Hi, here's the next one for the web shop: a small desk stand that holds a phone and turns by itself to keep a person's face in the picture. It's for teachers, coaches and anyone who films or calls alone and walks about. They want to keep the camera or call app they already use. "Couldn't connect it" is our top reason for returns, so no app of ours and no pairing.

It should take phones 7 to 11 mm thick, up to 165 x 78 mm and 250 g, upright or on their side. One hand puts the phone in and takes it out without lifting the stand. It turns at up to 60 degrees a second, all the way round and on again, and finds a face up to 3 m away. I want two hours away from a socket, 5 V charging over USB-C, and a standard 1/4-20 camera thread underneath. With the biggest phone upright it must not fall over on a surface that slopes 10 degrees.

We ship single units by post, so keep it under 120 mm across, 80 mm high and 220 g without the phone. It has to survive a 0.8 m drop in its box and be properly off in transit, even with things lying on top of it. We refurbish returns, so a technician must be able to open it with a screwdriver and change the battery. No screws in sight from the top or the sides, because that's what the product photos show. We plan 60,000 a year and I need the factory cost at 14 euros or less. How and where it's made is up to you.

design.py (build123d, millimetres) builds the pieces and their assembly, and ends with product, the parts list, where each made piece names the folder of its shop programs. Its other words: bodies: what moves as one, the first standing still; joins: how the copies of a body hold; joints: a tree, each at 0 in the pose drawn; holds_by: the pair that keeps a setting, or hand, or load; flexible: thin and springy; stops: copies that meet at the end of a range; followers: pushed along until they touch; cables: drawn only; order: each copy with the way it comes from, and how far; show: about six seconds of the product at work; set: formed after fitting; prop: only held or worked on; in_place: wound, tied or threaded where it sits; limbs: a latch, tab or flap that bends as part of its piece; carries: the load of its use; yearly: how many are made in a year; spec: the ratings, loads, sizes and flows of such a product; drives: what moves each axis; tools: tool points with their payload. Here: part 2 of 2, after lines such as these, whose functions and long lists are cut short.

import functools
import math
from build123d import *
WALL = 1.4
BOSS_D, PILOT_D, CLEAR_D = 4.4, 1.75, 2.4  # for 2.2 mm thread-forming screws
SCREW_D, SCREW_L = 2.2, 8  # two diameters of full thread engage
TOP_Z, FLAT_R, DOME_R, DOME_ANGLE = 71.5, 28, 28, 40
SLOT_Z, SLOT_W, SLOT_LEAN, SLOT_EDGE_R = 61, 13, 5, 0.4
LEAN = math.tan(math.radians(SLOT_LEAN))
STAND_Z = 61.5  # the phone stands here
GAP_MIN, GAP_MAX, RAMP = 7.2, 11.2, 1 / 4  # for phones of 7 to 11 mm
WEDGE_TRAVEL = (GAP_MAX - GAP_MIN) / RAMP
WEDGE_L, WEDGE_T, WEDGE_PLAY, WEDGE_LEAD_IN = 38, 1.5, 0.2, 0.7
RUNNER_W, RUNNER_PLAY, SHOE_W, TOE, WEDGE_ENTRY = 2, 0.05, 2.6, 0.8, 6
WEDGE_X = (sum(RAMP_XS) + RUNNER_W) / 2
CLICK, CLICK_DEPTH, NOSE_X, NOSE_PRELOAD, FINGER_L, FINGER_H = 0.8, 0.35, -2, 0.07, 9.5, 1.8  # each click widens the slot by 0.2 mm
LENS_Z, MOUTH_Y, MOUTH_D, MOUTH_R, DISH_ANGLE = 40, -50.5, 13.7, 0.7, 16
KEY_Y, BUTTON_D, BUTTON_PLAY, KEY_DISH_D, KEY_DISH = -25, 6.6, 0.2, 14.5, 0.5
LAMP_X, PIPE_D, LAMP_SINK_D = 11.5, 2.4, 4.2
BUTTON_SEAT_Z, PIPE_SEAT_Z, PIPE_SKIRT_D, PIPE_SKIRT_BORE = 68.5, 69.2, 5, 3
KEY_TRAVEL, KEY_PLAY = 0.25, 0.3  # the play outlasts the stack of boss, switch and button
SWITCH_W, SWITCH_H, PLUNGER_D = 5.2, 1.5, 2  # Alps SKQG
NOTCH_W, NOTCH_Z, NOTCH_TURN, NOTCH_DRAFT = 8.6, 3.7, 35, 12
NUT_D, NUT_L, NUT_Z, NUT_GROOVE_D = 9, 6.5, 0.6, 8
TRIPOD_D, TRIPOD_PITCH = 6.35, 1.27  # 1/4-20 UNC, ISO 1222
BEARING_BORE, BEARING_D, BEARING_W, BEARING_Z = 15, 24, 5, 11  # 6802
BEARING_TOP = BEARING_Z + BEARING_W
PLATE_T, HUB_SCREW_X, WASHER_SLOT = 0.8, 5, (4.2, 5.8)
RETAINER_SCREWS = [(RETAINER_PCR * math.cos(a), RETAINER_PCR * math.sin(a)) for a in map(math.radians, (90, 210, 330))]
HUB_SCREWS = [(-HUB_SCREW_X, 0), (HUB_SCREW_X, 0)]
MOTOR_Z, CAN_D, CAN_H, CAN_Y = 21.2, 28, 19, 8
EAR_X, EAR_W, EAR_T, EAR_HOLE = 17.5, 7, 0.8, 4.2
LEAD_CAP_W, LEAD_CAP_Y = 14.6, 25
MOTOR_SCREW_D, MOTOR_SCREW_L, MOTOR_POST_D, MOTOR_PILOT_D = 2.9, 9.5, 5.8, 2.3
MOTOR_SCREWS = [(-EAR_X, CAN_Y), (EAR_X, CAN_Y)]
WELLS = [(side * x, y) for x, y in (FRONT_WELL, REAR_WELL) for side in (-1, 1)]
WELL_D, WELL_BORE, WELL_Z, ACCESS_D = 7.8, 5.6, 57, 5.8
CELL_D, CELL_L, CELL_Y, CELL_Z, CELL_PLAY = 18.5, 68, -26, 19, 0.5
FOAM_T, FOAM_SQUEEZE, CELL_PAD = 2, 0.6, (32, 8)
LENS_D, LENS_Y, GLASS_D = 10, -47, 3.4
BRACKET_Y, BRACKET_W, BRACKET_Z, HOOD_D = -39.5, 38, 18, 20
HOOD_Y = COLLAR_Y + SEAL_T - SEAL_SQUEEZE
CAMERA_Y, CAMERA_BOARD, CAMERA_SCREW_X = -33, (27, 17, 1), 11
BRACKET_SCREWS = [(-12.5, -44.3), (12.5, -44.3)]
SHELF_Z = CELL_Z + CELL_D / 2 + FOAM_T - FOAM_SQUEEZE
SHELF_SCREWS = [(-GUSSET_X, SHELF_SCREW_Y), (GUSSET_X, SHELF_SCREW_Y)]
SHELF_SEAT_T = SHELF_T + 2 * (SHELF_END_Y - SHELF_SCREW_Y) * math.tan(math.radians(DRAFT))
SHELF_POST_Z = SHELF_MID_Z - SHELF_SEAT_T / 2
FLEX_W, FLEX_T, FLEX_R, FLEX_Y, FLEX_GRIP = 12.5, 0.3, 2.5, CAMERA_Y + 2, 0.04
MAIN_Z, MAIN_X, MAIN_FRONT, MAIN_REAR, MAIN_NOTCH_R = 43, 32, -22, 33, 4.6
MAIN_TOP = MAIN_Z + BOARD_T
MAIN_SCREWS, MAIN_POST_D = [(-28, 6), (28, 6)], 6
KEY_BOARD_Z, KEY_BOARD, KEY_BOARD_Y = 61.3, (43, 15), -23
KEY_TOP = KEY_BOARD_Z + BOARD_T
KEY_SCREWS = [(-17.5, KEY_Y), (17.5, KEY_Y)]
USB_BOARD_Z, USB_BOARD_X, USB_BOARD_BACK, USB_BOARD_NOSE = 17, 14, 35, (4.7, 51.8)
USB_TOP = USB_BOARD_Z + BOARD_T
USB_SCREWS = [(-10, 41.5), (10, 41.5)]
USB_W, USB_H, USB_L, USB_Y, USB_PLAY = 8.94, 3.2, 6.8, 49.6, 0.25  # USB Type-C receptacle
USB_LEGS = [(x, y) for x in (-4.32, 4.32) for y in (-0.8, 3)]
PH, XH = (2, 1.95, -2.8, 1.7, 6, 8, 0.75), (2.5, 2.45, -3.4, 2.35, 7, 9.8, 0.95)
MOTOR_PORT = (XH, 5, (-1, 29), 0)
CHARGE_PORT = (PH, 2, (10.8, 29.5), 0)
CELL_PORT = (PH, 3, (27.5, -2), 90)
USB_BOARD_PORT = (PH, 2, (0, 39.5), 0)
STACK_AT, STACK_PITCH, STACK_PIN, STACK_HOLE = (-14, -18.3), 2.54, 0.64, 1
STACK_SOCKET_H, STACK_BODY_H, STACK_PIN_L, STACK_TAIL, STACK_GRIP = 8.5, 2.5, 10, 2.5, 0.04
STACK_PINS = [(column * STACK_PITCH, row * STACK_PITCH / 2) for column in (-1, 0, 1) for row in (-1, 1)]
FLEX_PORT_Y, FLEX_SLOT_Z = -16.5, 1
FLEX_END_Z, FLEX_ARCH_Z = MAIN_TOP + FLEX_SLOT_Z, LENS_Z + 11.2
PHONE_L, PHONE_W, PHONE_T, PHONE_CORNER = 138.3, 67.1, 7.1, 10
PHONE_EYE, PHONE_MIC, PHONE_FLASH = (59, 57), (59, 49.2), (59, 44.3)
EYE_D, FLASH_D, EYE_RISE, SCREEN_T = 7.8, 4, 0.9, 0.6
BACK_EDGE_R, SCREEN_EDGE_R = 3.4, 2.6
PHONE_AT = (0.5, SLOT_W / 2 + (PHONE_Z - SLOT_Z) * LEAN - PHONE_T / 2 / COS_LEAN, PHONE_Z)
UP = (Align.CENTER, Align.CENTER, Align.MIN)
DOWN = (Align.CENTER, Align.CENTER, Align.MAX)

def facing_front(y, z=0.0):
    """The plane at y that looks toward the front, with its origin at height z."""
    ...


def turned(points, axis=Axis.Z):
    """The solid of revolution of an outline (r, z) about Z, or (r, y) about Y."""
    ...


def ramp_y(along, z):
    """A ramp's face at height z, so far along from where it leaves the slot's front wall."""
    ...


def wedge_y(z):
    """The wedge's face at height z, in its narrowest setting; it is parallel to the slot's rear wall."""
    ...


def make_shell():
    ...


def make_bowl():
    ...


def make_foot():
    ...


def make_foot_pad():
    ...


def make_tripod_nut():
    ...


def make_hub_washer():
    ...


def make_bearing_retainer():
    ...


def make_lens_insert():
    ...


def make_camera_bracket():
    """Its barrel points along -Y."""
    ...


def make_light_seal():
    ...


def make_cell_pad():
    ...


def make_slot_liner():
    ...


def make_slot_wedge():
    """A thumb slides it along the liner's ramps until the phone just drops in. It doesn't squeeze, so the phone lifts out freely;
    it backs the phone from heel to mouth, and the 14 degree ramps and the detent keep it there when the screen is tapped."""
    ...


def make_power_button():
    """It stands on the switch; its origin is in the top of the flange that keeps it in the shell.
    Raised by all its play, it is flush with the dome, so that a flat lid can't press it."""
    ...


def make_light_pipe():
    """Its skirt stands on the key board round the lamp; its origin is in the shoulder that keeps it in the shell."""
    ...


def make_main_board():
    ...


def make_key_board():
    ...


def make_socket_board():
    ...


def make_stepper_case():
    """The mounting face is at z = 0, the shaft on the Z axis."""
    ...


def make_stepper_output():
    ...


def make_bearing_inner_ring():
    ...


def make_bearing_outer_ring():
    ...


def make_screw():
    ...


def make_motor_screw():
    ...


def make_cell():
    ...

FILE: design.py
def make_camera():
    """Its origin is on the lens axis, in the front face of its board."""
    (w, h, t), nose = CAMERA_BOARD, LENS_Y - CAMERA_Y
    with BuildPart() as camera:
        with BuildSketch(facing_front(t)):
            RectangleRounded(w, h, 1)
            with Locations((-CAMERA_SCREW_X, 0), (CAMERA_SCREW_X, 0)):
                Circle(CLEAR_D / 2, mode=Mode.SUBTRACT)
        extrude(amount=t)
        with BuildSketch(facing_front(0)):
            RectangleRounded(12, 12, 1)
        extrude(amount=3)
        add(turned([(0, -3), (5.5, -3), (5.5, -8), (4, -8), (4, nose + 3.5), (LENS_D / 2, nose + 3.5), (LENS_D / 2, nose), (LENS_D / 2 - 0.6, nose),
                    (GLASS_D / 2 + 0.3, nose + 0.5), (GLASS_D / 2, nose + 0.5), (GLASS_D / 2, nose + 1.5), (0, nose + 1.5)], Axis.Y))
        # Socket of the flex
        with Locations((0, FLEX_Y - CAMERA_Y, 3)):
            Box(FLEX_W + 2.5, 2, 5)
        with Locations((0, FLEX_Y - CAMERA_Y, 2.5)):
            Box(FLEX_W, FLEX_T - FLEX_GRIP, 4, align=UP, mode=Mode.SUBTRACT)
    return camera.part


def make_camera_lens():
    nose = LENS_Y - CAMERA_Y
    with BuildPart() as lens:
        with BuildSketch():
            with BuildLine():
                Polyline((0, nose + 0.1), (0, nose + 1.5), (GLASS_D / 2, nose + 1.5), (GLASS_D / 2, nose + 0.6))
                TangentArc((0, nose + 0.1), (GLASS_D / 2, nose + 0.6), tangent=(1, 0))
            make_face()
        revolve(axis=Axis.Y)
    return lens.part


def make_camera_flex():
    down_y = FLEX_Y + 2 * FLEX_R
    with BuildPart() as flex:
        with BuildLine(Plane.YZ) as way:
            Line((FLEX_Y, LENS_Z + 2.5), (FLEX_Y, FLEX_ARCH_Z))
            TangentArc((FLEX_Y, FLEX_ARCH_Z), (down_y, FLEX_ARCH_Z), tangent=(0, 1))
            Line((down_y, FLEX_ARCH_Z), (down_y, FLEX_END_Z + FLEX_R))
            TangentArc((down_y, FLEX_END_Z + FLEX_R), (down_y + FLEX_R, FLEX_END_Z), tangent=(0, -1))
            Line((down_y + FLEX_R, FLEX_END_Z), (FLEX_PORT_Y - 1, FLEX_END_Z))
        with BuildSketch(Plane((0, FLEX_Y, LENS_Z + 2.5))):
            Rectangle(FLEX_W, FLEX_T)
        sweep(path=way.wire())
    return flex.part


def make_flex_socket():
    """Hirose FH12, 24 ways at 0.5 mm; its mouth looks along -Y."""
    with BuildPart() as socket:
        with Locations((0, -1.6)):
            Box(FLEX_W + 3.6, 5.6, 2, align=UP)
        with Locations((0, -4, FLEX_SLOT_Z)):
            Box(FLEX_W, 6, FLEX_T - FLEX_GRIP, mode=Mode.SUBTRACT)
    return socket.part


def header(series, ways):
    """A shrouded JST header, keyed by the window in its back wall."""
    pitch, end, front, back, height = series[:5]
    row = (ways - 1) * pitch
    with BuildPart() as socket:
        with Locations((0, (front + back) / 2)):
            Box(row + 2 * end, back - front, height, align=UP)
        with Locations((0, (front + back) / 2, 1.5)):
            Box(row + 2 * end - 1.2, back - front - 1.2, height, align=UP, mode=Mode.SUBTRACT)
        with Locations((0, back, 2.5)):
            Box(row - 0.6, 2, height, align=UP, mode=Mode.SUBTRACT)
        with GridLocations(pitch, 0, ways, 1):
            with Locations((0, 0, -3)):
                Cylinder(series[-1] / 2 - 0.05, height + 2, align=UP)
    return socket.part


def housing(series, ways):
    """The plug for that header, as it sits when mated."""
    pitch, end, front, back, height, mated = series[:6]
    row = (ways - 1) * pitch
    with BuildPart() as plug:
        with Locations((0, (front + back) / 2, 1.5)):
            Box(row + 2 * end - 1.2, back - front - 1.2, mated - 1.5, align=UP)
        with Locations((0, (front + back) / 2, mated)):
            Box(row + 2 * end, back - front, 1, align=DOWN)
        with Locations((0, back - 0.5, 2.6)):
            Box(row - 0.8, 1, mated - 3, align=UP)
        with GridLocations(pitch, 0, ways, 1):
            Cylinder(series[-1] / 2 - 0.05, height - 0.5, align=UP, mode=Mode.SUBTRACT)
    return plug.part


def make_motor_socket():
    return header(*MOTOR_PORT[:2])


def make_motor_plug():
    return housing(*MOTOR_PORT[:2])


def make_cell_socket():
    return header(*CELL_PORT[:2])


def make_cell_plug():
    return housing(*CELL_PORT[:2])


def make_charge_socket():
    return header(*CHARGE_PORT[:2])


def make_charge_plug():
    return housing(*CHARGE_PORT[:2])


def make_key_socket():
    with BuildPart() as socket:
        Box(3 * STACK_PITCH + 0.4, 2 * STACK_PITCH, STACK_SOCKET_H, align=UP)
        with Locations(*STACK_PINS):
            Cylinder(STACK_HOLE / 2 - 0.05, STACK_TAIL, align=DOWN)
        with BuildSketch(Plane.XY.offset(STACK_SOCKET_H)):
            with Locations(*STACK_PINS):
                Rectangle(STACK_PIN - STACK_GRIP, STACK_PIN)
        extrude(amount=-6, mode=Mode.SUBTRACT)
        with BuildSketch(Plane.XY.offset(STACK_SOCKET_H)):
            with Locations(*STACK_PINS):
                Rectangle(2, 2)
        extrude(amount=-0.8, taper=45, mode=Mode.SUBTRACT)
    return socket.part


def make_key_plug():
    """It hangs under its board, whose underside is at z = 0."""
    with BuildPart() as plug:
        Box(3 * STACK_PITCH, 2 * STACK_PITCH, STACK_BODY_H, align=DOWN)
        with Locations(*STACK_PINS):
            Box(STACK_PIN, STACK_PIN, STACK_BODY_H, align=DOWN, mode=Mode.SUBTRACT)
    return plug.part


def make_key_pin():
    with BuildPart() as pin:
        Box(STACK_PIN, STACK_PIN, STACK_BODY_H + STACK_PIN_L, align=DOWN)
        Cylinder(STACK_HOLE / 2 - 0.05, STACK_TAIL, align=UP)
    return pin.part


def make_usb_socket():
    """USB Type-C receptacle, mouth 8.34 x 2.56, looking along +Y."""
    mouth = facing_front(USB_L / 2, USB_H / 2)
    with BuildPart() as socket:
        with BuildSketch(mouth):
            RectangleRounded(USB_W, USB_H, 1.4)
        extrude(amount=USB_L)
        with BuildSketch(mouth):
            RectangleRounded(8.34, 2.56, 1.1)
        extrude(amount=6.2, mode=Mode.SUBTRACT)
        with Locations((0, -1, USB_H / 2)):
            Box(6.69, 4.6, 0.7)
        with Locations(*[(x, -y, 0.3) for x, y in USB_LEGS]):
            Box(0.3, 0.8, 2.6)
    return socket.part


def make_switch_body():
    with BuildPart() as switch:
        Box(SWITCH_W, SWITCH_W, 0.9, align=UP)
        chamfer(switch.edges().filter_by(Axis.Z), 1)
        with Locations((0, 0, 0.3)):
            Cylinder(PLUNGER_D / 2 + 0.05, 1, align=UP, mode=Mode.SUBTRACT)
    return switch.part


def make_switch_plunger():
    with BuildPart() as plunger:
        with Locations((0, 0, 0.3 + KEY_TRAVEL)):
            Cylinder(PLUNGER_D / 2, SWITCH_H - 0.3 - KEY_TRAVEL, align=UP)
    return plunger.part


def screen_outline():
    with BuildSketch(facing_front(PHONE_T / 2, PHONE_W / 2)) as outline:
        RectangleRounded(PHONE_L - 5.6, PHONE_W - 5.6, PHONE_CORNER - 2.8)
    return outline.sketch


def make_phone():
    """Its back looks along -Y."""
    back = facing_front(-PHONE_T / 2)
    with BuildPart() as phone:
        with BuildSketch(facing_front(PHONE_T / 2, PHONE_W / 2)):
            RectangleRounded(PHONE_L, PHONE_W, PHONE_CORNER)
        extrude(amount=PHONE_T)
        fillet(phone.edges().group_by(Axis.Y)[0], BACK_EDGE_R)
        fillet(phone.edges().group_by(Axis.Y)[-1], SCREEN_EDGE_R)
        extrude(screen_outline(), amount=SCREEN_T, mode=Mode.SUBTRACT)
        # Camera boss, microphone and flash
        with Locations((PHONE_EYE[0], -PHONE_T / 2, PHONE_EYE[1])):
            add(turned([(0, 0.4), (6.1, 0.4), (5.6, 0), (4.5, -EYE_RISE), (EYE_D / 2, -EYE_RISE), (EYE_D / 2, 0), (0, 0)], Axis.Y))
        with BuildSketch(back):
            for place, d in ((PHONE_MIC, 1.3), (PHONE_FLASH, FLASH_D)):
                with Locations(place):
                    Circle(d / 2)
        extrude(amount=-SCREEN_T, mode=Mode.SUBTRACT)
        # Side button above; volume keys and mute switch below
        for x, length, z in ((34.5, 10.6, PHONE_W), (19.5, 10.6, 0), (32, 10.6, 0), (49, 5.6, 0)):
            with BuildSketch(Plane((x, 0, z))):
                SlotOverall(length, 2)
            extrude(amount=0.4, both=True)
        # Charging port
        with BuildSketch(Plane((-PHONE_L / 2, 0, PHONE_W / 2), x_dir=(0, 0, 1), z_dir=(1, 0, 0))):
            SlotOverall(7.8, 1.6)
        extrude(amount=6, mode=Mode.SUBTRACT)
    return phone.part


def make_phone_screen():
    face = facing_front(PHONE_T / 2, PHONE_W / 2)
    with BuildPart() as screen:
        extrude(screen_outline(), amount=SCREEN_T)
        # Home key and earpiece
        with BuildSketch(face):
            with Locations((9.2 - PHONE_L / 2, 0)):
                Circle(5.4)
            with Locations((PHONE_L / 2 - 8.5, 0)):
                SlotOverall(12, 1.4, rotation=90)
        extrude(amount=SCREEN_T / 2, mode=Mode.SUBTRACT)
    return screen.part


def make_phone_lens():
    with BuildPart() as lens:
        with BuildSketch(facing_front(-PHONE_T / 2)):
            with Locations(PHONE_EYE):
                Circle(EYE_D / 2)
        extrude(amount=EYE_RISE)
    return lens.part


def make_phone_flash():
    with BuildPart() as flash:
        with BuildSketch(facing_front(-PHONE_T / 2)):
            with Locations(PHONE_FLASH):
                Circle(FLASH_D / 2)
        extrude(amount=-SCREEN_T)
    return flash.part


def on_board(port, z):
    """The place of a socket and its plug on the board face at height z."""
    return Location((*port[2], z), (0, 0, port[3]))


if __name__ == "__main__":
    screw, motor_screw, light_pipe = make_screw(), make_motor_screw(), make_light_pipe()
    charge_socket, charge_plug, key_pin = make_charge_socket(), make_charge_plug(), make_key_pin()
    in_slot = Location(PHONE_AT, (-SLOT_LEAN, 0, 0))
    assembly = Compound(children=[
        Location() * make_foot(),  # Foot-1
        Location((0, 0, 0), (0, 0, NOTCH_TURN)) * make_foot_pad(),  # Foot pad-1
        Location((0, 0, NUT_Z)) * make_tripod_nut(),  # Tripod nut-1
        Location((0, 0, BEARING_Z)) * make_bearing_inner_ring(),  # Bearing inner ring-1
        Location((0, 0, BEARING_Z)) * make_bearing_outer_ring(),  # Bearing outer ring-1
        Location((0, 0, BEARING_TOP)) * make_hub_washer(),  # Hub washer-1
        Location((0, 0, BEARING_TOP)) * make_bearing_retainer(),  # Bearing retainer-1
        Location((0, 0, MOTOR_Z)) * make_stepper_case(),  # Stepper case-1
        Location((0, 0, MOTOR_Z)) * make_stepper_output(),  # Stepper output-1
        Location() * make_bowl(),  # Bowl-1
        Location() * make_shell(),  # Shell-1
        Location() * make_lens_insert(),  # Lens insert-1
        Location() * make_slot_liner(),  # Slot liner-1
        Location() * make_slot_wedge(),  # Slot wedge-1
        Location((0, KEY_Y, BUTTON_SEAT_Z - KEY_PLAY)) * make_power_button(),  # Power button-1
        *[Location((x, KEY_Y, PIPE_SEAT_Z - KEY_PLAY)) * light_pipe for x in (-LAMP_X, LAMP_X)],  # Light pipe
        Location((0, BRACKET_Y, LENS_Z)) * make_camera_bracket(),  # Camera bracket-1
        Location((0, HOOD_Y, LENS_Z), (90, 0, 0)) * make_light_seal(),  # Light seal-1
        Location((0, CAMERA_Y, LENS_Z)) * make_camera(),  # Camera-1
        Location((0, CAMERA_Y, LENS_Z)) * make_camera_lens(),  # Camera lens-1
        Location() * make_camera_flex(),  # Camera flex-1
        Location((0, CELL_Y, CELL_Z)) * make_cell(),  # Cell-1
        Location((0, CELL_Y, SHELF_Z - FOAM_T)) * make_cell_pad(),  # Cell pad-1
        Location((0, 0, MAIN_Z)) * make_main_board(),  # Main board-1
        Location((0, FLEX_PORT_Y, MAIN_TOP)) * make_flex_socket(),  # Flex socket-1
        on_board(MOTOR_PORT, MAIN_TOP) * make_motor_socket(),  # Motor socket-1
        on_board(MOTOR_PORT, MAIN_TOP) * make_motor_plug(),  # Motor plug-1
        on_board(CELL_PORT, MAIN_TOP) * make_cell_socket(),  # Cell socket-1
        on_board(CELL_PORT, MAIN_TOP) * make_cell_plug(),  # Cell plug-1
        on_board(CHARGE_PORT, MAIN_TOP) * charge_socket,  # Charge socket-1
        on_board(CHARGE_PORT, MAIN_TOP) * charge_plug,  # Charge plug-1
        Location((*STACK_AT, MAIN_TOP)) * make_key_socket(),  # Key socket-1
        Location((0, 0, KEY_BOARD_Z)) * make_key_board(),  # Key board-1
        Location((0, KEY_Y, KEY_TOP)) * make_switch_body(),  # Switch body-1
        Location((0, KEY_Y, KEY_TOP)) * make_switch_plunger(),  # Switch plunger-1
        Location((*STACK_AT, KEY_BOARD_Z)) * make_key_plug(),  # Key plug-1
        *[Location((STACK_AT[0] + x, STACK_AT[1] + y, KEY_BOARD_Z)) * key_pin for x, y in STACK_PINS],  # Key pin
        Location((0, 0, USB_BOARD_Z)) * make_socket_board(),  # Socket board-1
        Location((0, USB_Y, USB_TOP)) * make_usb_socket(),  # USB socket-1
        on_board(USB_BOARD_PORT, USB_TOP) * charge_socket,  # Charge socket-2
        on_board(USB_BOARD_PORT, USB_TOP) * charge_plug,  # Charge plug-2
        *[Location((x, y, BEARING_TOP + PLATE_T)) * screw for x, y in HUB_SCREWS + RETAINER_SCREWS],  # Screw
        *[Location((x, y, USB_TOP)) * screw for x, y in USB_SCREWS],  # Screw
        *[Location((x, CAMERA_Y + CAMERA_BOARD[2], LENS_Z), (-90, 0, 0)) * screw for x in (-CAMERA_SCREW_X, CAMERA_SCREW_X)],  # Screw
        *[Location((x, y, BRACKET_Z + WALL)) * screw for x, y in BRACKET_SCREWS],  # Screw
        *[Location((x, y, MAIN_TOP)) * screw for x, y in MAIN_SCREWS],  # Screw
        *[Location((x, y, KEY_BOARD_Z), (180, 0, 0)) * screw for x, y in KEY_SCREWS],  # Screw
        *[Location((x, y, WELL_Z - WALL), (180, 0, 0)) * screw for x, y in WELLS],  # Screw
        *[Location((x, y, SHELF_POST_Z + SHELF_SEAT_T)) * screw for x, y in SHELF_SCREWS],  # Screw
        *[Location((x, y, MOTOR_Z + EAR_T)) * motor_screw for x, y in MOTOR_SCREWS],  # Motor screw
        in_slot * make_phone(),  # Phone-1
        in_slot * make_phone_screen(),  # Phone screen-1
        in_slot * make_phone_lens(),  # Phone lens-1
        in_slot * make_phone_flash(),  # Phone flash-1
    ])


def harness(colours, d, stations):
    """Wires side by side; a station is a point, a heading, and the step from one wire to the next."""
    return [{"d": d, "finish": f"{colour} plastic",
             "through": [["head", list(Vector(at) + Vector(step) * (k - (len(colours) - 1) / 2)), list(way)] for at, way, step in stations]}
            for k, colour in enumerate(colours)]


def plug_top(port, z):
    """The station at which wires enter a plug."""
    place = on_board(port, z)
    return (place * Pos(0, 0, port[0][5])).position, (0, 0, -1), place.x_axis.direction * port[0][0]


def screws(first, last):
    return [f"Screw-{k}" for k in range(first, last + 1)]


def put(copies, way, travel):
    return {"put": [copies] if isinstance(copies, str) else copies, "from": list(way), "travel": travel}


ABOVE, BELOW, FRONT, BEHIND = (0, 0, 1), (0, 0, -1), (0, -1, 0), (0, 1, 0)
WHITE = "#f4f4f4 plastic"
STEPPER = "geared stepper motor 28BYJ-48, 5 V, 64:1, with friction clutch, 5 leads cut to 50 mm"
CAMERA = "camera module OV2640, 2 megapixel, 2.8 V, fixed focus, 90 deg"
SWITCH = "tactile switch Alps SKQGAK 5.2 x 5.2 x 1.5, 12 V 50 mA, 3.4 N"
HEADER = "pin header 2 x 3 at 2.54 mm, pins 15 mm long, 3 A"
KEY_PINS = [f"Key pin-{k}" for k in range(1, len(STACK_PINS) + 1)]
PHONE = "smartphone 138.3 x 67.1 x 7.1"
FLEX_STEP = (FLEX_W + FLEX_T, 0, 0)
MOTOR_X, MOTOR_Y = MOTOR_PORT[2]
CHARGE_X, CHARGE_Y = CHARGE_PORT[2]
CELL_PLUG_X, CELL_PLUG_Y = CELL_PORT[2]
WEDGE_WAY = Vector(1, -RAMP, 0)
WEDGE_STROKE = WEDGE_TRAVEL * WEDGE_WAY.length
FINGER_ROOT = (NOSE_X - FINGER_L, wedge_y(STAND_Z) - WEDGE_T / 2, STAND_Z + WEDGE_PLAY + FINGER_H / 2)

product = {
    "name": "Face-tracking phone stand",
    "yearly": 60000,
    "pieces": {
        "Foot": {"folder": "foot", "material": "ABS", "finish": WHITE},
        "Foot pad": {"folder": "foot_pad", "material": "foam", "finish": "black rubber"},
        "Tripod nut": {"folder": "tripod_nut", "material": "brass C360", "finish": "brass",
                       "threads": [{"male": False, "d": TRIPOD_D, "pitch": TRIPOD_PITCH, "from": [0, 0, 0], "to": [0, 0, NUT_L]}]},
        "Hub washer": {"folder": "hub_washer", "material": "galvanised steel DX51D", "finish": "zinc steel"},
        "Bearing retainer": {"folder": "bearing_retainer", "material": "galvanised steel DX51D", "finish": "zinc steel"},
        "Bowl": {"folder": "bowl", "material": "ABS", "finish": WHITE},
        "Shell": {"folder": "shell", "material": "ABS", "finish": WHITE},
        "Lens insert": {"folder": "lens_insert", "material": "ABS", "finish": WHITE},
        "Slot liner": {"folder": "slot_liner", "material": "ABS", "finish": WHITE, "set": True},
        "Slot wedge": {"folder": "slot_wedge", "material": "acetal (POM)", "finish": WHITE},
        "Power button": {"folder": "power_button", "material": "ABS", "finish": WHITE},
        "Light pipe": {"folder": "light_pipe", "material": "PC", "finish": "clear"},
        "Camera bracket": {"folder": "camera_bracket", "material": "ABS", "finish": "black plastic"},
        "Light seal": {"folder": "light_seal", "material": "foam", "finish": "black rubber"},
        "Cell pad": {"folder": "cell_pad", "material": "foam", "finish": "black rubber"},
        "Main board": {"folder": "main_board", "material": "FR4", "finish": "green plastic"},
        "Key board": {"folder": "key_board", "material": "FR4", "finish": "green plastic"},
        "Socket board": {"folder": "socket_board", "material": "FR4", "finish": "green plastic"},
        "Bearing inner ring": {"bought": "BEARING 6802", "grams": 2.6},
        "Bearing outer ring": {"bought": "BEARING 6802", "grams": 4.8},
        "Stepper case": {"bought": STEPPER, "material": "steel", "finish": "zinc steel", "grams": 27},
        "Stepper output": {"bought": STEPPER, "material": "brass", "finish": "brass", "grams": 1.5},
        "Camera": {"bought": CAMERA, "material": "plastic", "finish": "black plastic", "grams": 3},
        "Camera lens": {"bought": CAMERA, "material": "glass", "finish": "#1c2426 plastic", "grams": 0.1},
        "Camera flex": {"bought": "flat flex cable, 24 ways at 0.5 mm, 30 mm", "material": "polyimide", "finish": "#c8862a plastic", "grams": 0.1, "flexible": True},
        "Cell": {"bought": "lithium-ion cell 18650, 3.7 V 1200 mAh, with protection board, NTC thermistor and 3 leads", "finish": "#3a78c8 plastic", "grams": 32},
        "Flex socket": {"bought": "flex connector Hirose FH12-24S-0.5SH", "material": "plastic", "finish": "#d8cfb4 plastic", "grams": 0.3},
        "Motor socket": {"bought": "header JST B5B-XH-A, 3 A", "material": "PA6", "finish": "#ece6d4 plastic", "grams": 0.5},
        "Motor plug": {"bought": "plug JST XHP-5, 3 A", "material": "PA6", "finish": "white plastic", "grams": 0.4},
        "Cell socket": {"bought": "header JST B3B-PH-K, 2 A", "material": "PA6", "finish": "#ece6d4 plastic", "grams": 0.2},
        "Cell plug": {"bought": "plug JST PHR-3, 2 A", "material": "PA6", "finish": "white plastic", "grams": 0.15},
        "Charge socket": {"bought": "header JST B2B-PH-K, 2 A", "material": "PA6", "finish": "#ece6d4 plastic", "grams": 0.15},
        "Charge plug": {"bought": "plug JST PHR-2, 2 A", "material": "PA6", "finish": "white plastic", "grams": 0.1},
        "Key socket": {"bought": "socket strip 2 x 3 at 2.54 mm, 8.5 mm high, 3 A", "material": "PA6", "finish": "black plastic", "grams": 0.5},
        "Key plug": {"bought": HEADER, "material": "PA6", "finish": "black plastic", "grams": 0.12},
        "Key pin": {"bought": HEADER, "material": "brass", "finish": "brass", "grams": 0.055},
        "USB socket": {"bought": "USB-C receptacle GCT USB4125, 5 V 3 A", "material": "steel", "finish": "nickel", "grams": 0.5},
        "Switch body": {"bought": SWITCH, "material": "steel", "finish": "nickel", "grams": 0.08},
        "Switch plunger": {"bought": SWITCH, "material": "brass", "finish": "brass", "grams": 0.02},
        "Screw": {"bought": f"TAPPING {SCREW_D}x{SCREW_L}"},
        "Motor screw": {"bought": f"TAPPING {MOTOR_SCREW_D}x{MOTOR_SCREW_L}"},
        "Phone": {"bought": PHONE, "material": "aluminium", "finish": "#26252b paint", "grams": 125, "prop": True},
        "Phone screen": {"bought": PHONE, "material": "glass", "finish": "#1e1d22 plastic", "grams": 12.8, "prop": True},
        "Phone lens": {"bought": PHONE, "material": "glass", "finish": "#565e5e plastic", "grams": 0.1, "prop": True},
        "Phone flash": {"bought": PHONE, "material": "glass", "finish": "#ecd9c0 plastic", "grams": 0.02, "prop": True},
    },
    "bodies": {
        "foot": ["Foot-1", "Foot pad-1", "Tripod nut-1", "Bearing inner ring-1", "Hub washer-1", "Stepper output-1", *screws(1, 2)],
        "head": ["Bowl-1", "Shell-1", "Lens insert-1", "Slot liner-1", "Light pipe-1", "Light pipe-2", "Bearing outer ring-1", "Bearing retainer-1",
                 "Stepper case-1", "Motor screw-1", "Motor screw-2", "Camera bracket-1", "Light seal-1", "Camera-1", "Camera lens-1", "Camera flex-1",
                 "Cell-1", "Cell pad-1", "Main board-1", "Flex socket-1", "Motor socket-1", "Motor plug-1", "Cell socket-1", "Cell plug-1",
                 "Charge socket-1", "Charge plug-1", "Key socket-1", "Key plug-1", *KEY_PINS, "Key board-1", "Switch body-1",
                 "Socket board-1", "USB socket-1", "Charge socket-2", "Charge plug-2", *screws(3, 21),
                 "Phone-1", "Phone screen-1", "Phone lens-1", "Phone flash-1"],
        "wedge": ["Slot wedge-1"],
        "button": ["Power button-1"],
        "plunger": ["Switch plunger-1"],
    },
    "joins": [
        ["Foot-1", "Tripod nut-1", "overmould"],
        ["Foot pad-1", "Foot-1", "glue"],
        ["Stepper output-1", "Foot-1", "press"],
        # The lands only centre the bearing's rings; shoulders, washer and retainer hold them
        ["Bearing inner ring-1", "Foot-1", "press"],
        ["Bearing outer ring-1", "Bowl-1", "press"],
        ["Lens insert-1", "Shell-1", "snap"],
        ["Slot liner-1", "Shell-1", "stake"],
        ["Light seal-1", "Camera bracket-1", "glue"],
        ["Cell pad-1", "Camera bracket-1", "glue"],
        # The flex goes in without force, and each socket's latch then grips it
        ["Camera flex-1", "Camera-1", "press"],
        ["Camera flex-1", "Flex socket-1", "press"],
        *[[part, "Main board-1", "solder"] for part in ("Flex socket-1", "Motor socket-1", "Cell socket-1", "Charge socket-1", "Key socket-1")],
        *[[part, "Key board-1", "solder"] for part in ("Switch body-1", *KEY_PINS)],
        *[[part, "Socket board-1", "solder"] for part in ("USB socket-1", "Charge socket-2")],
        # The plugs are held by their contacts and friction locks, and pull out by hand
        *[[f"{kind} plug-{k}", f"{kind} socket-{k}", "press"] for kind, k in (("Motor", 1), ("Cell", 1), ("Charge", 1), ("Charge", 2))],
        *[[pin, "Key socket-1", "press"] for pin in KEY_PINS],
        ["Phone-1", "Slot liner-1", "rests"],
    ],
    "joints": [
        {"name": "pan", "type": "hinge", "on": "foot", "moves": "head", "at": [0, 0, BEARING_Z + BEARING_W / 2], "axis": [0, 0, 1]},
        # Set once for each phone: 0 takes up to 7.2 mm, the far end 11.2 mm
        {"name": "slot width", "type": "slide", "on": "head", "moves": "wedge", "at": [WEDGE_X, ramp_y(0, STAND_Z) + SHOE_W / 2, STAND_Z],
         "axis": list(WEDGE_WAY.normalized()), "range": [0, WEDGE_STROKE], "holds_by": ["Slot wedge-1", "Slot liner-1"]},
        {"name": "press", "type": "slide", "on": "head", "moves": "button", "at": [0, KEY_Y, TOP_Z - 1], "axis": [0, 0, -1], "range": [-KEY_PLAY, KEY_TRAVEL]},
        {"name": "click", "type": "slide", "on": "head", "moves": "plunger", "at": [0, KEY_Y, KEY_TOP + 1], "axis": [0, 0, -1], "range": [0, KEY_TRAVEL],
         "holds_by": ["Switch plunger-1", "Switch body-1"]},
    ],
    "limbs": [{"name": "detent finger", "of": "Slot wedge-1", "at": list(FINGER_ROOT), "axis": [0, -1, 0], "range": [0, 2.6],
               "box": [[FINGER_ROOT[0], -SLOT_W / 2, SLOT_Z], [NOSE_X + 1.2, 0, FINGER_ROOT[2] + FINGER_H / 2 + 0.3]]}],
    "followers": [{"joint": "click", "between": ["Switch plunger-1", "Power button-1"], "toward": -1},
                  {"joint": "detent finger", "between": ["Slot wedge-1", "Slot liner-1"], "toward": -1}],

    "stops": [
        {"joint": "slot width", "at": 0, "between": ["Slot wedge-1", "Shell-1"]},
        {"joint": "slot width", "at": WEDGE_STROKE, "between": ["Slot wedge-1", "Slot liner-1"]},
        {"joint": "press", "at": -KEY_PLAY, "between": ["Power button-1", "Shell-1"]},
        {"joint": "click", "at": KEY_TRAVEL, "between": ["Switch plunger-1", "Switch body-1"]},
    ],
    # The motor's own 64:1 train drives the axis directly: 683 half steps a second give 60 degrees a second.
    # Its torques are the catalogue's, at 5 V and up to 20 degrees a second. It starts at that speed and is ramped up;
    # at 60 it keeps 12 mN m, twice the 6 that head and 250 g phone need at 5 rad/s2.
    # Turned by hand, the head slips on the motor's own friction clutch at 60 to 120 mN m, and the gears take no more.
    "drives": [{"joint": "pan", "by": ["Stepper case-1", "Stepper output-1"], "rated": 0.03, "peak": 0.034, "speed": 60, "brake": False}],
    "tools": [{"on": "Slot liner-1", "at": [0, PHONE_AT[1], PHONE_AT[2]], "payload_kg": 0.25}],
    # Rails
    #   VBUS   5 V, 1.2 A     USB socket, fuse F1 on the socket board, charge harness; charger U3 (0.6 A), red lamp, and VSYS
    #   VBAT   3.7 V, 0.7 A   protected cell, cell lead (plus, minus, thermistor), fuse F1 on the main board
    #   VSYS   0.7 A          from VBUS through D2, or without it from VBAT through Q3, so that a charge ends while the stand runs
    #   +6V    6 V, 0.2 A     step-up converter U4, behind the switch transistor Q1
    #   +3V3   3.3 V, 0.25 A  regulator U5, switched by the on/off controller U8: processor U1, green lamp, the camera's port, U6 and U7
    #   +2V8, +1V2, 50 mA     regulators U6 and U7: the camera's sensor and core, on and off with +3V3
    # Loads and inputs
    #   stepper, 4 x 50 ohm   driver U2 (good for 0.5 A a coil; it drops 0.9 V), motor lead
    #   camera                parallel port of U1, flex
    #   button and two lamps  pin header; held for 3 s, the button makes U8 cut +3V3 whatever U1 does, so Q1 opens and the coils lose their supply
    # No wire crosses the pan axis. While U1 senses VBUS it counts its steps and stays within half a turn, so that the charging lead can't wind up.
    "cables": [
        *harness(("blue", "pink", "yellow", "orange", "red"), 1, [
            ((0, LEAD_CAP_Y, MOTOR_Z + CAN_H - 4), BEHIND, (1.2, 0, 0)),
            ((0, LEAD_CAP_Y + 7, MOTOR_Z + CAN_H - 4), BEHIND, (1.2, 0, 0)),
            ((0, MOTOR_Y + 9, MAIN_Z - 1.5), ABOVE, (1.2, 0, 0)),
            ((MOTOR_X, MOTOR_Y + 9, MAIN_TOP + 10), ABOVE, (2, 0, 0)),
            ((MOTOR_X, MOTOR_Y + 4.5, MAIN_TOP + 14.5), FRONT, (2.3, 0, 0)),
            plug_top(MOTOR_PORT, MAIN_TOP)]),
        *harness(("red", "black", "yellow"), 1.1, [
            ((CELL_L / 2, CELL_Y, CELL_Z + 5), (1, 0, 0), (0, 1.3, 0)),
            ((CELL_L / 2 + 5, CELL_Y + 1, CELL_Z + 10), (0, 0.3, 1), (0, 1.3, 0)),
            ((CELL_PLUG_X + 10.5, CELL_Y + 11, MAIN_Z - 4), (0, 1, 1), (0, 1.6, 0)),
            ((CELL_PLUG_X + 9, CELL_PLUG_Y - 1.5, MAIN_TOP + 8), ABOVE, (0, 1.6, 0)),
            ((CELL_PLUG_X + 4.5, CELL_PLUG_Y - 1, MAIN_TOP + 12.5), (-1, 0.2, 0), (0, 1.6, 0)),
            plug_top(CELL_PORT, MAIN_TOP)]),
        *harness(("red", "black"), 1.1, [
            ((*USB_BOARD_PORT[2], USB_TOP + PH[5]), ABOVE, (2, 0, 0)),
            ((CHARGE_X / 2, USB_BOARD_PORT[2][1] + 2, MAIN_Z - 5), (1, 0, 1.5), (1.6, 0, 0)),
            ((CHARGE_X, CHARGE_Y + 10, MAIN_TOP + 8), ABOVE, (2, 0, 0)),
            ((CHARGE_X, CHARGE_Y + 5, MAIN_TOP + 13), FRONT, (2, 0, 0)),
            plug_top(CHARGE_PORT, MAIN_TOP)]),
        *harness(("orange", "orange"), FLEX_T, [
            ((0, FLEX_Y, LENS_Z + 5.5), ABOVE, FLEX_STEP),
            ((0, FLEX_Y, FLEX_ARCH_Z), ABOVE, FLEX_STEP),
            ((0, FLEX_Y + FLEX_R, FLEX_ARCH_Z + FLEX_R), BEHIND, FLEX_STEP),
            ((0, FLEX_Y + 2 * FLEX_R, FLEX_ARCH_Z), BELOW, FLEX_STEP),
            ((0, FLEX_Y + 2 * FLEX_R, FLEX_END_Z + FLEX_R), BELOW, FLEX_STEP),
            ((0, FLEX_Y + 3 * FLEX_R, FLEX_END_Z), BEHIND, FLEX_STEP),
            ((0, FLEX_PORT_Y - 4.4, FLEX_END_Z), BEHIND, FLEX_STEP)]),
    ],
    "order": [
        # The foot is moulded round the nut, and both leave the mould as one piece
        {"put": ["Tripod nut-1"]},
        put("Foot-1", ABOVE, 10),
        {"group": "bowl", "steps": [
            {"put": ["Bowl-1"]},
            put(["Bearing outer ring-1", "Bearing inner ring-1"], ABOVE, 50),
            put("Bearing retainer-1", ABOVE, 45),
            put(screws(3, 5), ABOVE, 50)]},
        # A sleeve presses the inner ring on to the hub
        put("@bowl", ABOVE, 15),
        put("Hub washer-1", ABOVE, 45),
        put(screws(1, 2), ABOVE, 50),
        # The motor centres itself as its shaft is pressed into the hub, and its ears are screwed down there
        put(["Stepper case-1", "Stepper output-1"], ABOVE, 56),
        put(["Motor screw-1", "Motor screw-2"], ABOVE, 45),
        {"group": "socket board", "steps": [
            {"put": ["Socket board-1"]},
            put(["USB socket-1", "Charge socket-2"], ABOVE, 8)]},
        put("@socket board", ABOVE, 45),
        put(screws(6, 7), ABOVE, 48),
        put("Charge plug-2", ABOVE, 40),
        put("Cell-1", ABOVE, 50),
        {"group": "camera", "steps": [
            {"put": ["Camera bracket-1"]},
            put(["Camera-1", "Camera lens-1"], BEHIND, 28),
            put(screws(8, 9), BEHIND, 18),
            put("Light seal-1", FRONT, 8),
            put("Cell pad-1", BELOW, 14)]},
        put("@camera", ABOVE, 42),
        put(screws(10, 11) + screws(20, 21), ABOVE, 55),
        {"group": "main board", "steps": [
            {"put": ["Main board-1"]},
            put(["Flex socket-1", "Motor socket-1", "Cell socket-1", "Charge socket-1", "Key socket-1"], ABOVE, 8)]},
        put("@main board", ABOVE, 26),
        put(screws(12, 13), ABOVE, 28),
        # The flat flex is bent by hand, and its ends are latched into their sockets
        {"put": ["Camera flex-1"], "in_place": "threaded"},
        put(["Motor plug-1", "Charge plug-1"], ABOVE, 15),
        put("Cell plug-1", ABOVE, 15),
        {"group": "shell", "steps": [
            {"put": ["Shell-1"]},
            {"group": "liner", "steps": [
                {"put": ["Slot liner-1"]},
                {"put": ["Slot wedge-1"], "path": [list(WEDGE_WAY * -WEDGE_ENTRY), [0, 0, 14]]}]},
            put("@liner", ABOVE, 18),
            put(["Light pipe-1", "Light pipe-2", "Power button-1"], BELOW, 60),
            {"group": "key board", "steps": [
                {"put": ["Key board-1"]},
                put(["Switch body-1", "Switch plunger-1"], ABOVE, 5),
                put(["Key plug-1", *KEY_PINS], BELOW, 8)]},
            put("@key board", BELOW, 55),
            put(screws(14, 15), BELOW, 58)]},
        # The shell goes straight down: the wells' collars guide it, and the key board plugs itself in
        put("@shell", ABOVE, 52),
        put("Lens insert-1", FRONT, 15),
        # The fixture sets the foot by its notch, which puts its four holes under the wells
        put(screws(16, 19), BELOW, 65),
        put("Foot pad-1", BELOW, 5),
        put(["Phone-1", "Phone screen-1", "Phone lens-1", "Phone flash-1"], (0, LEAN, 1), 15),
    ],
    "show": [
        {"move": {"press": KEY_TRAVEL}, "seconds": 0.3},
        {"move": {"press": 0}, "light": True, "seconds": 0.3},
        {"move": {"pan": 40}, "seconds": 1.1},
        {"move": {"pan": -160}, "seconds": 3.4, "steady": True},
        {"move": {"pan": -125}, "seconds": 1},
    ],
    "carries": [{"on": ["Slot liner-1"], "newtons": 2.5}],
    "spec": {
        "size": [107, 107, 71.5], "grams": 191, "volts": 3.7, "watts": 1.7, "run_hours": 2,
        # A phone pushed home, a tap on its screen that would tip the stand, a hard press on the button, and a plug pushed in
        "loads": [{"on": "Slot liner-1", "newtons": 50, "way": list(BELOW)},
                  {"on": "Slot wedge-1", "newtons": 16, "way": list(FRONT), "at": [0, wedge_y(TOP_Z - 1), TOP_Z - 1]},
                  {"on": "Power button-1", "newtons": 20, "way": list(BELOW)},
                  {"on": "USB socket-1", "newtons": 20, "way": list(FRONT)}],
        "mates": [["Tripod nut-1", "1/4-20"]],
    },
}
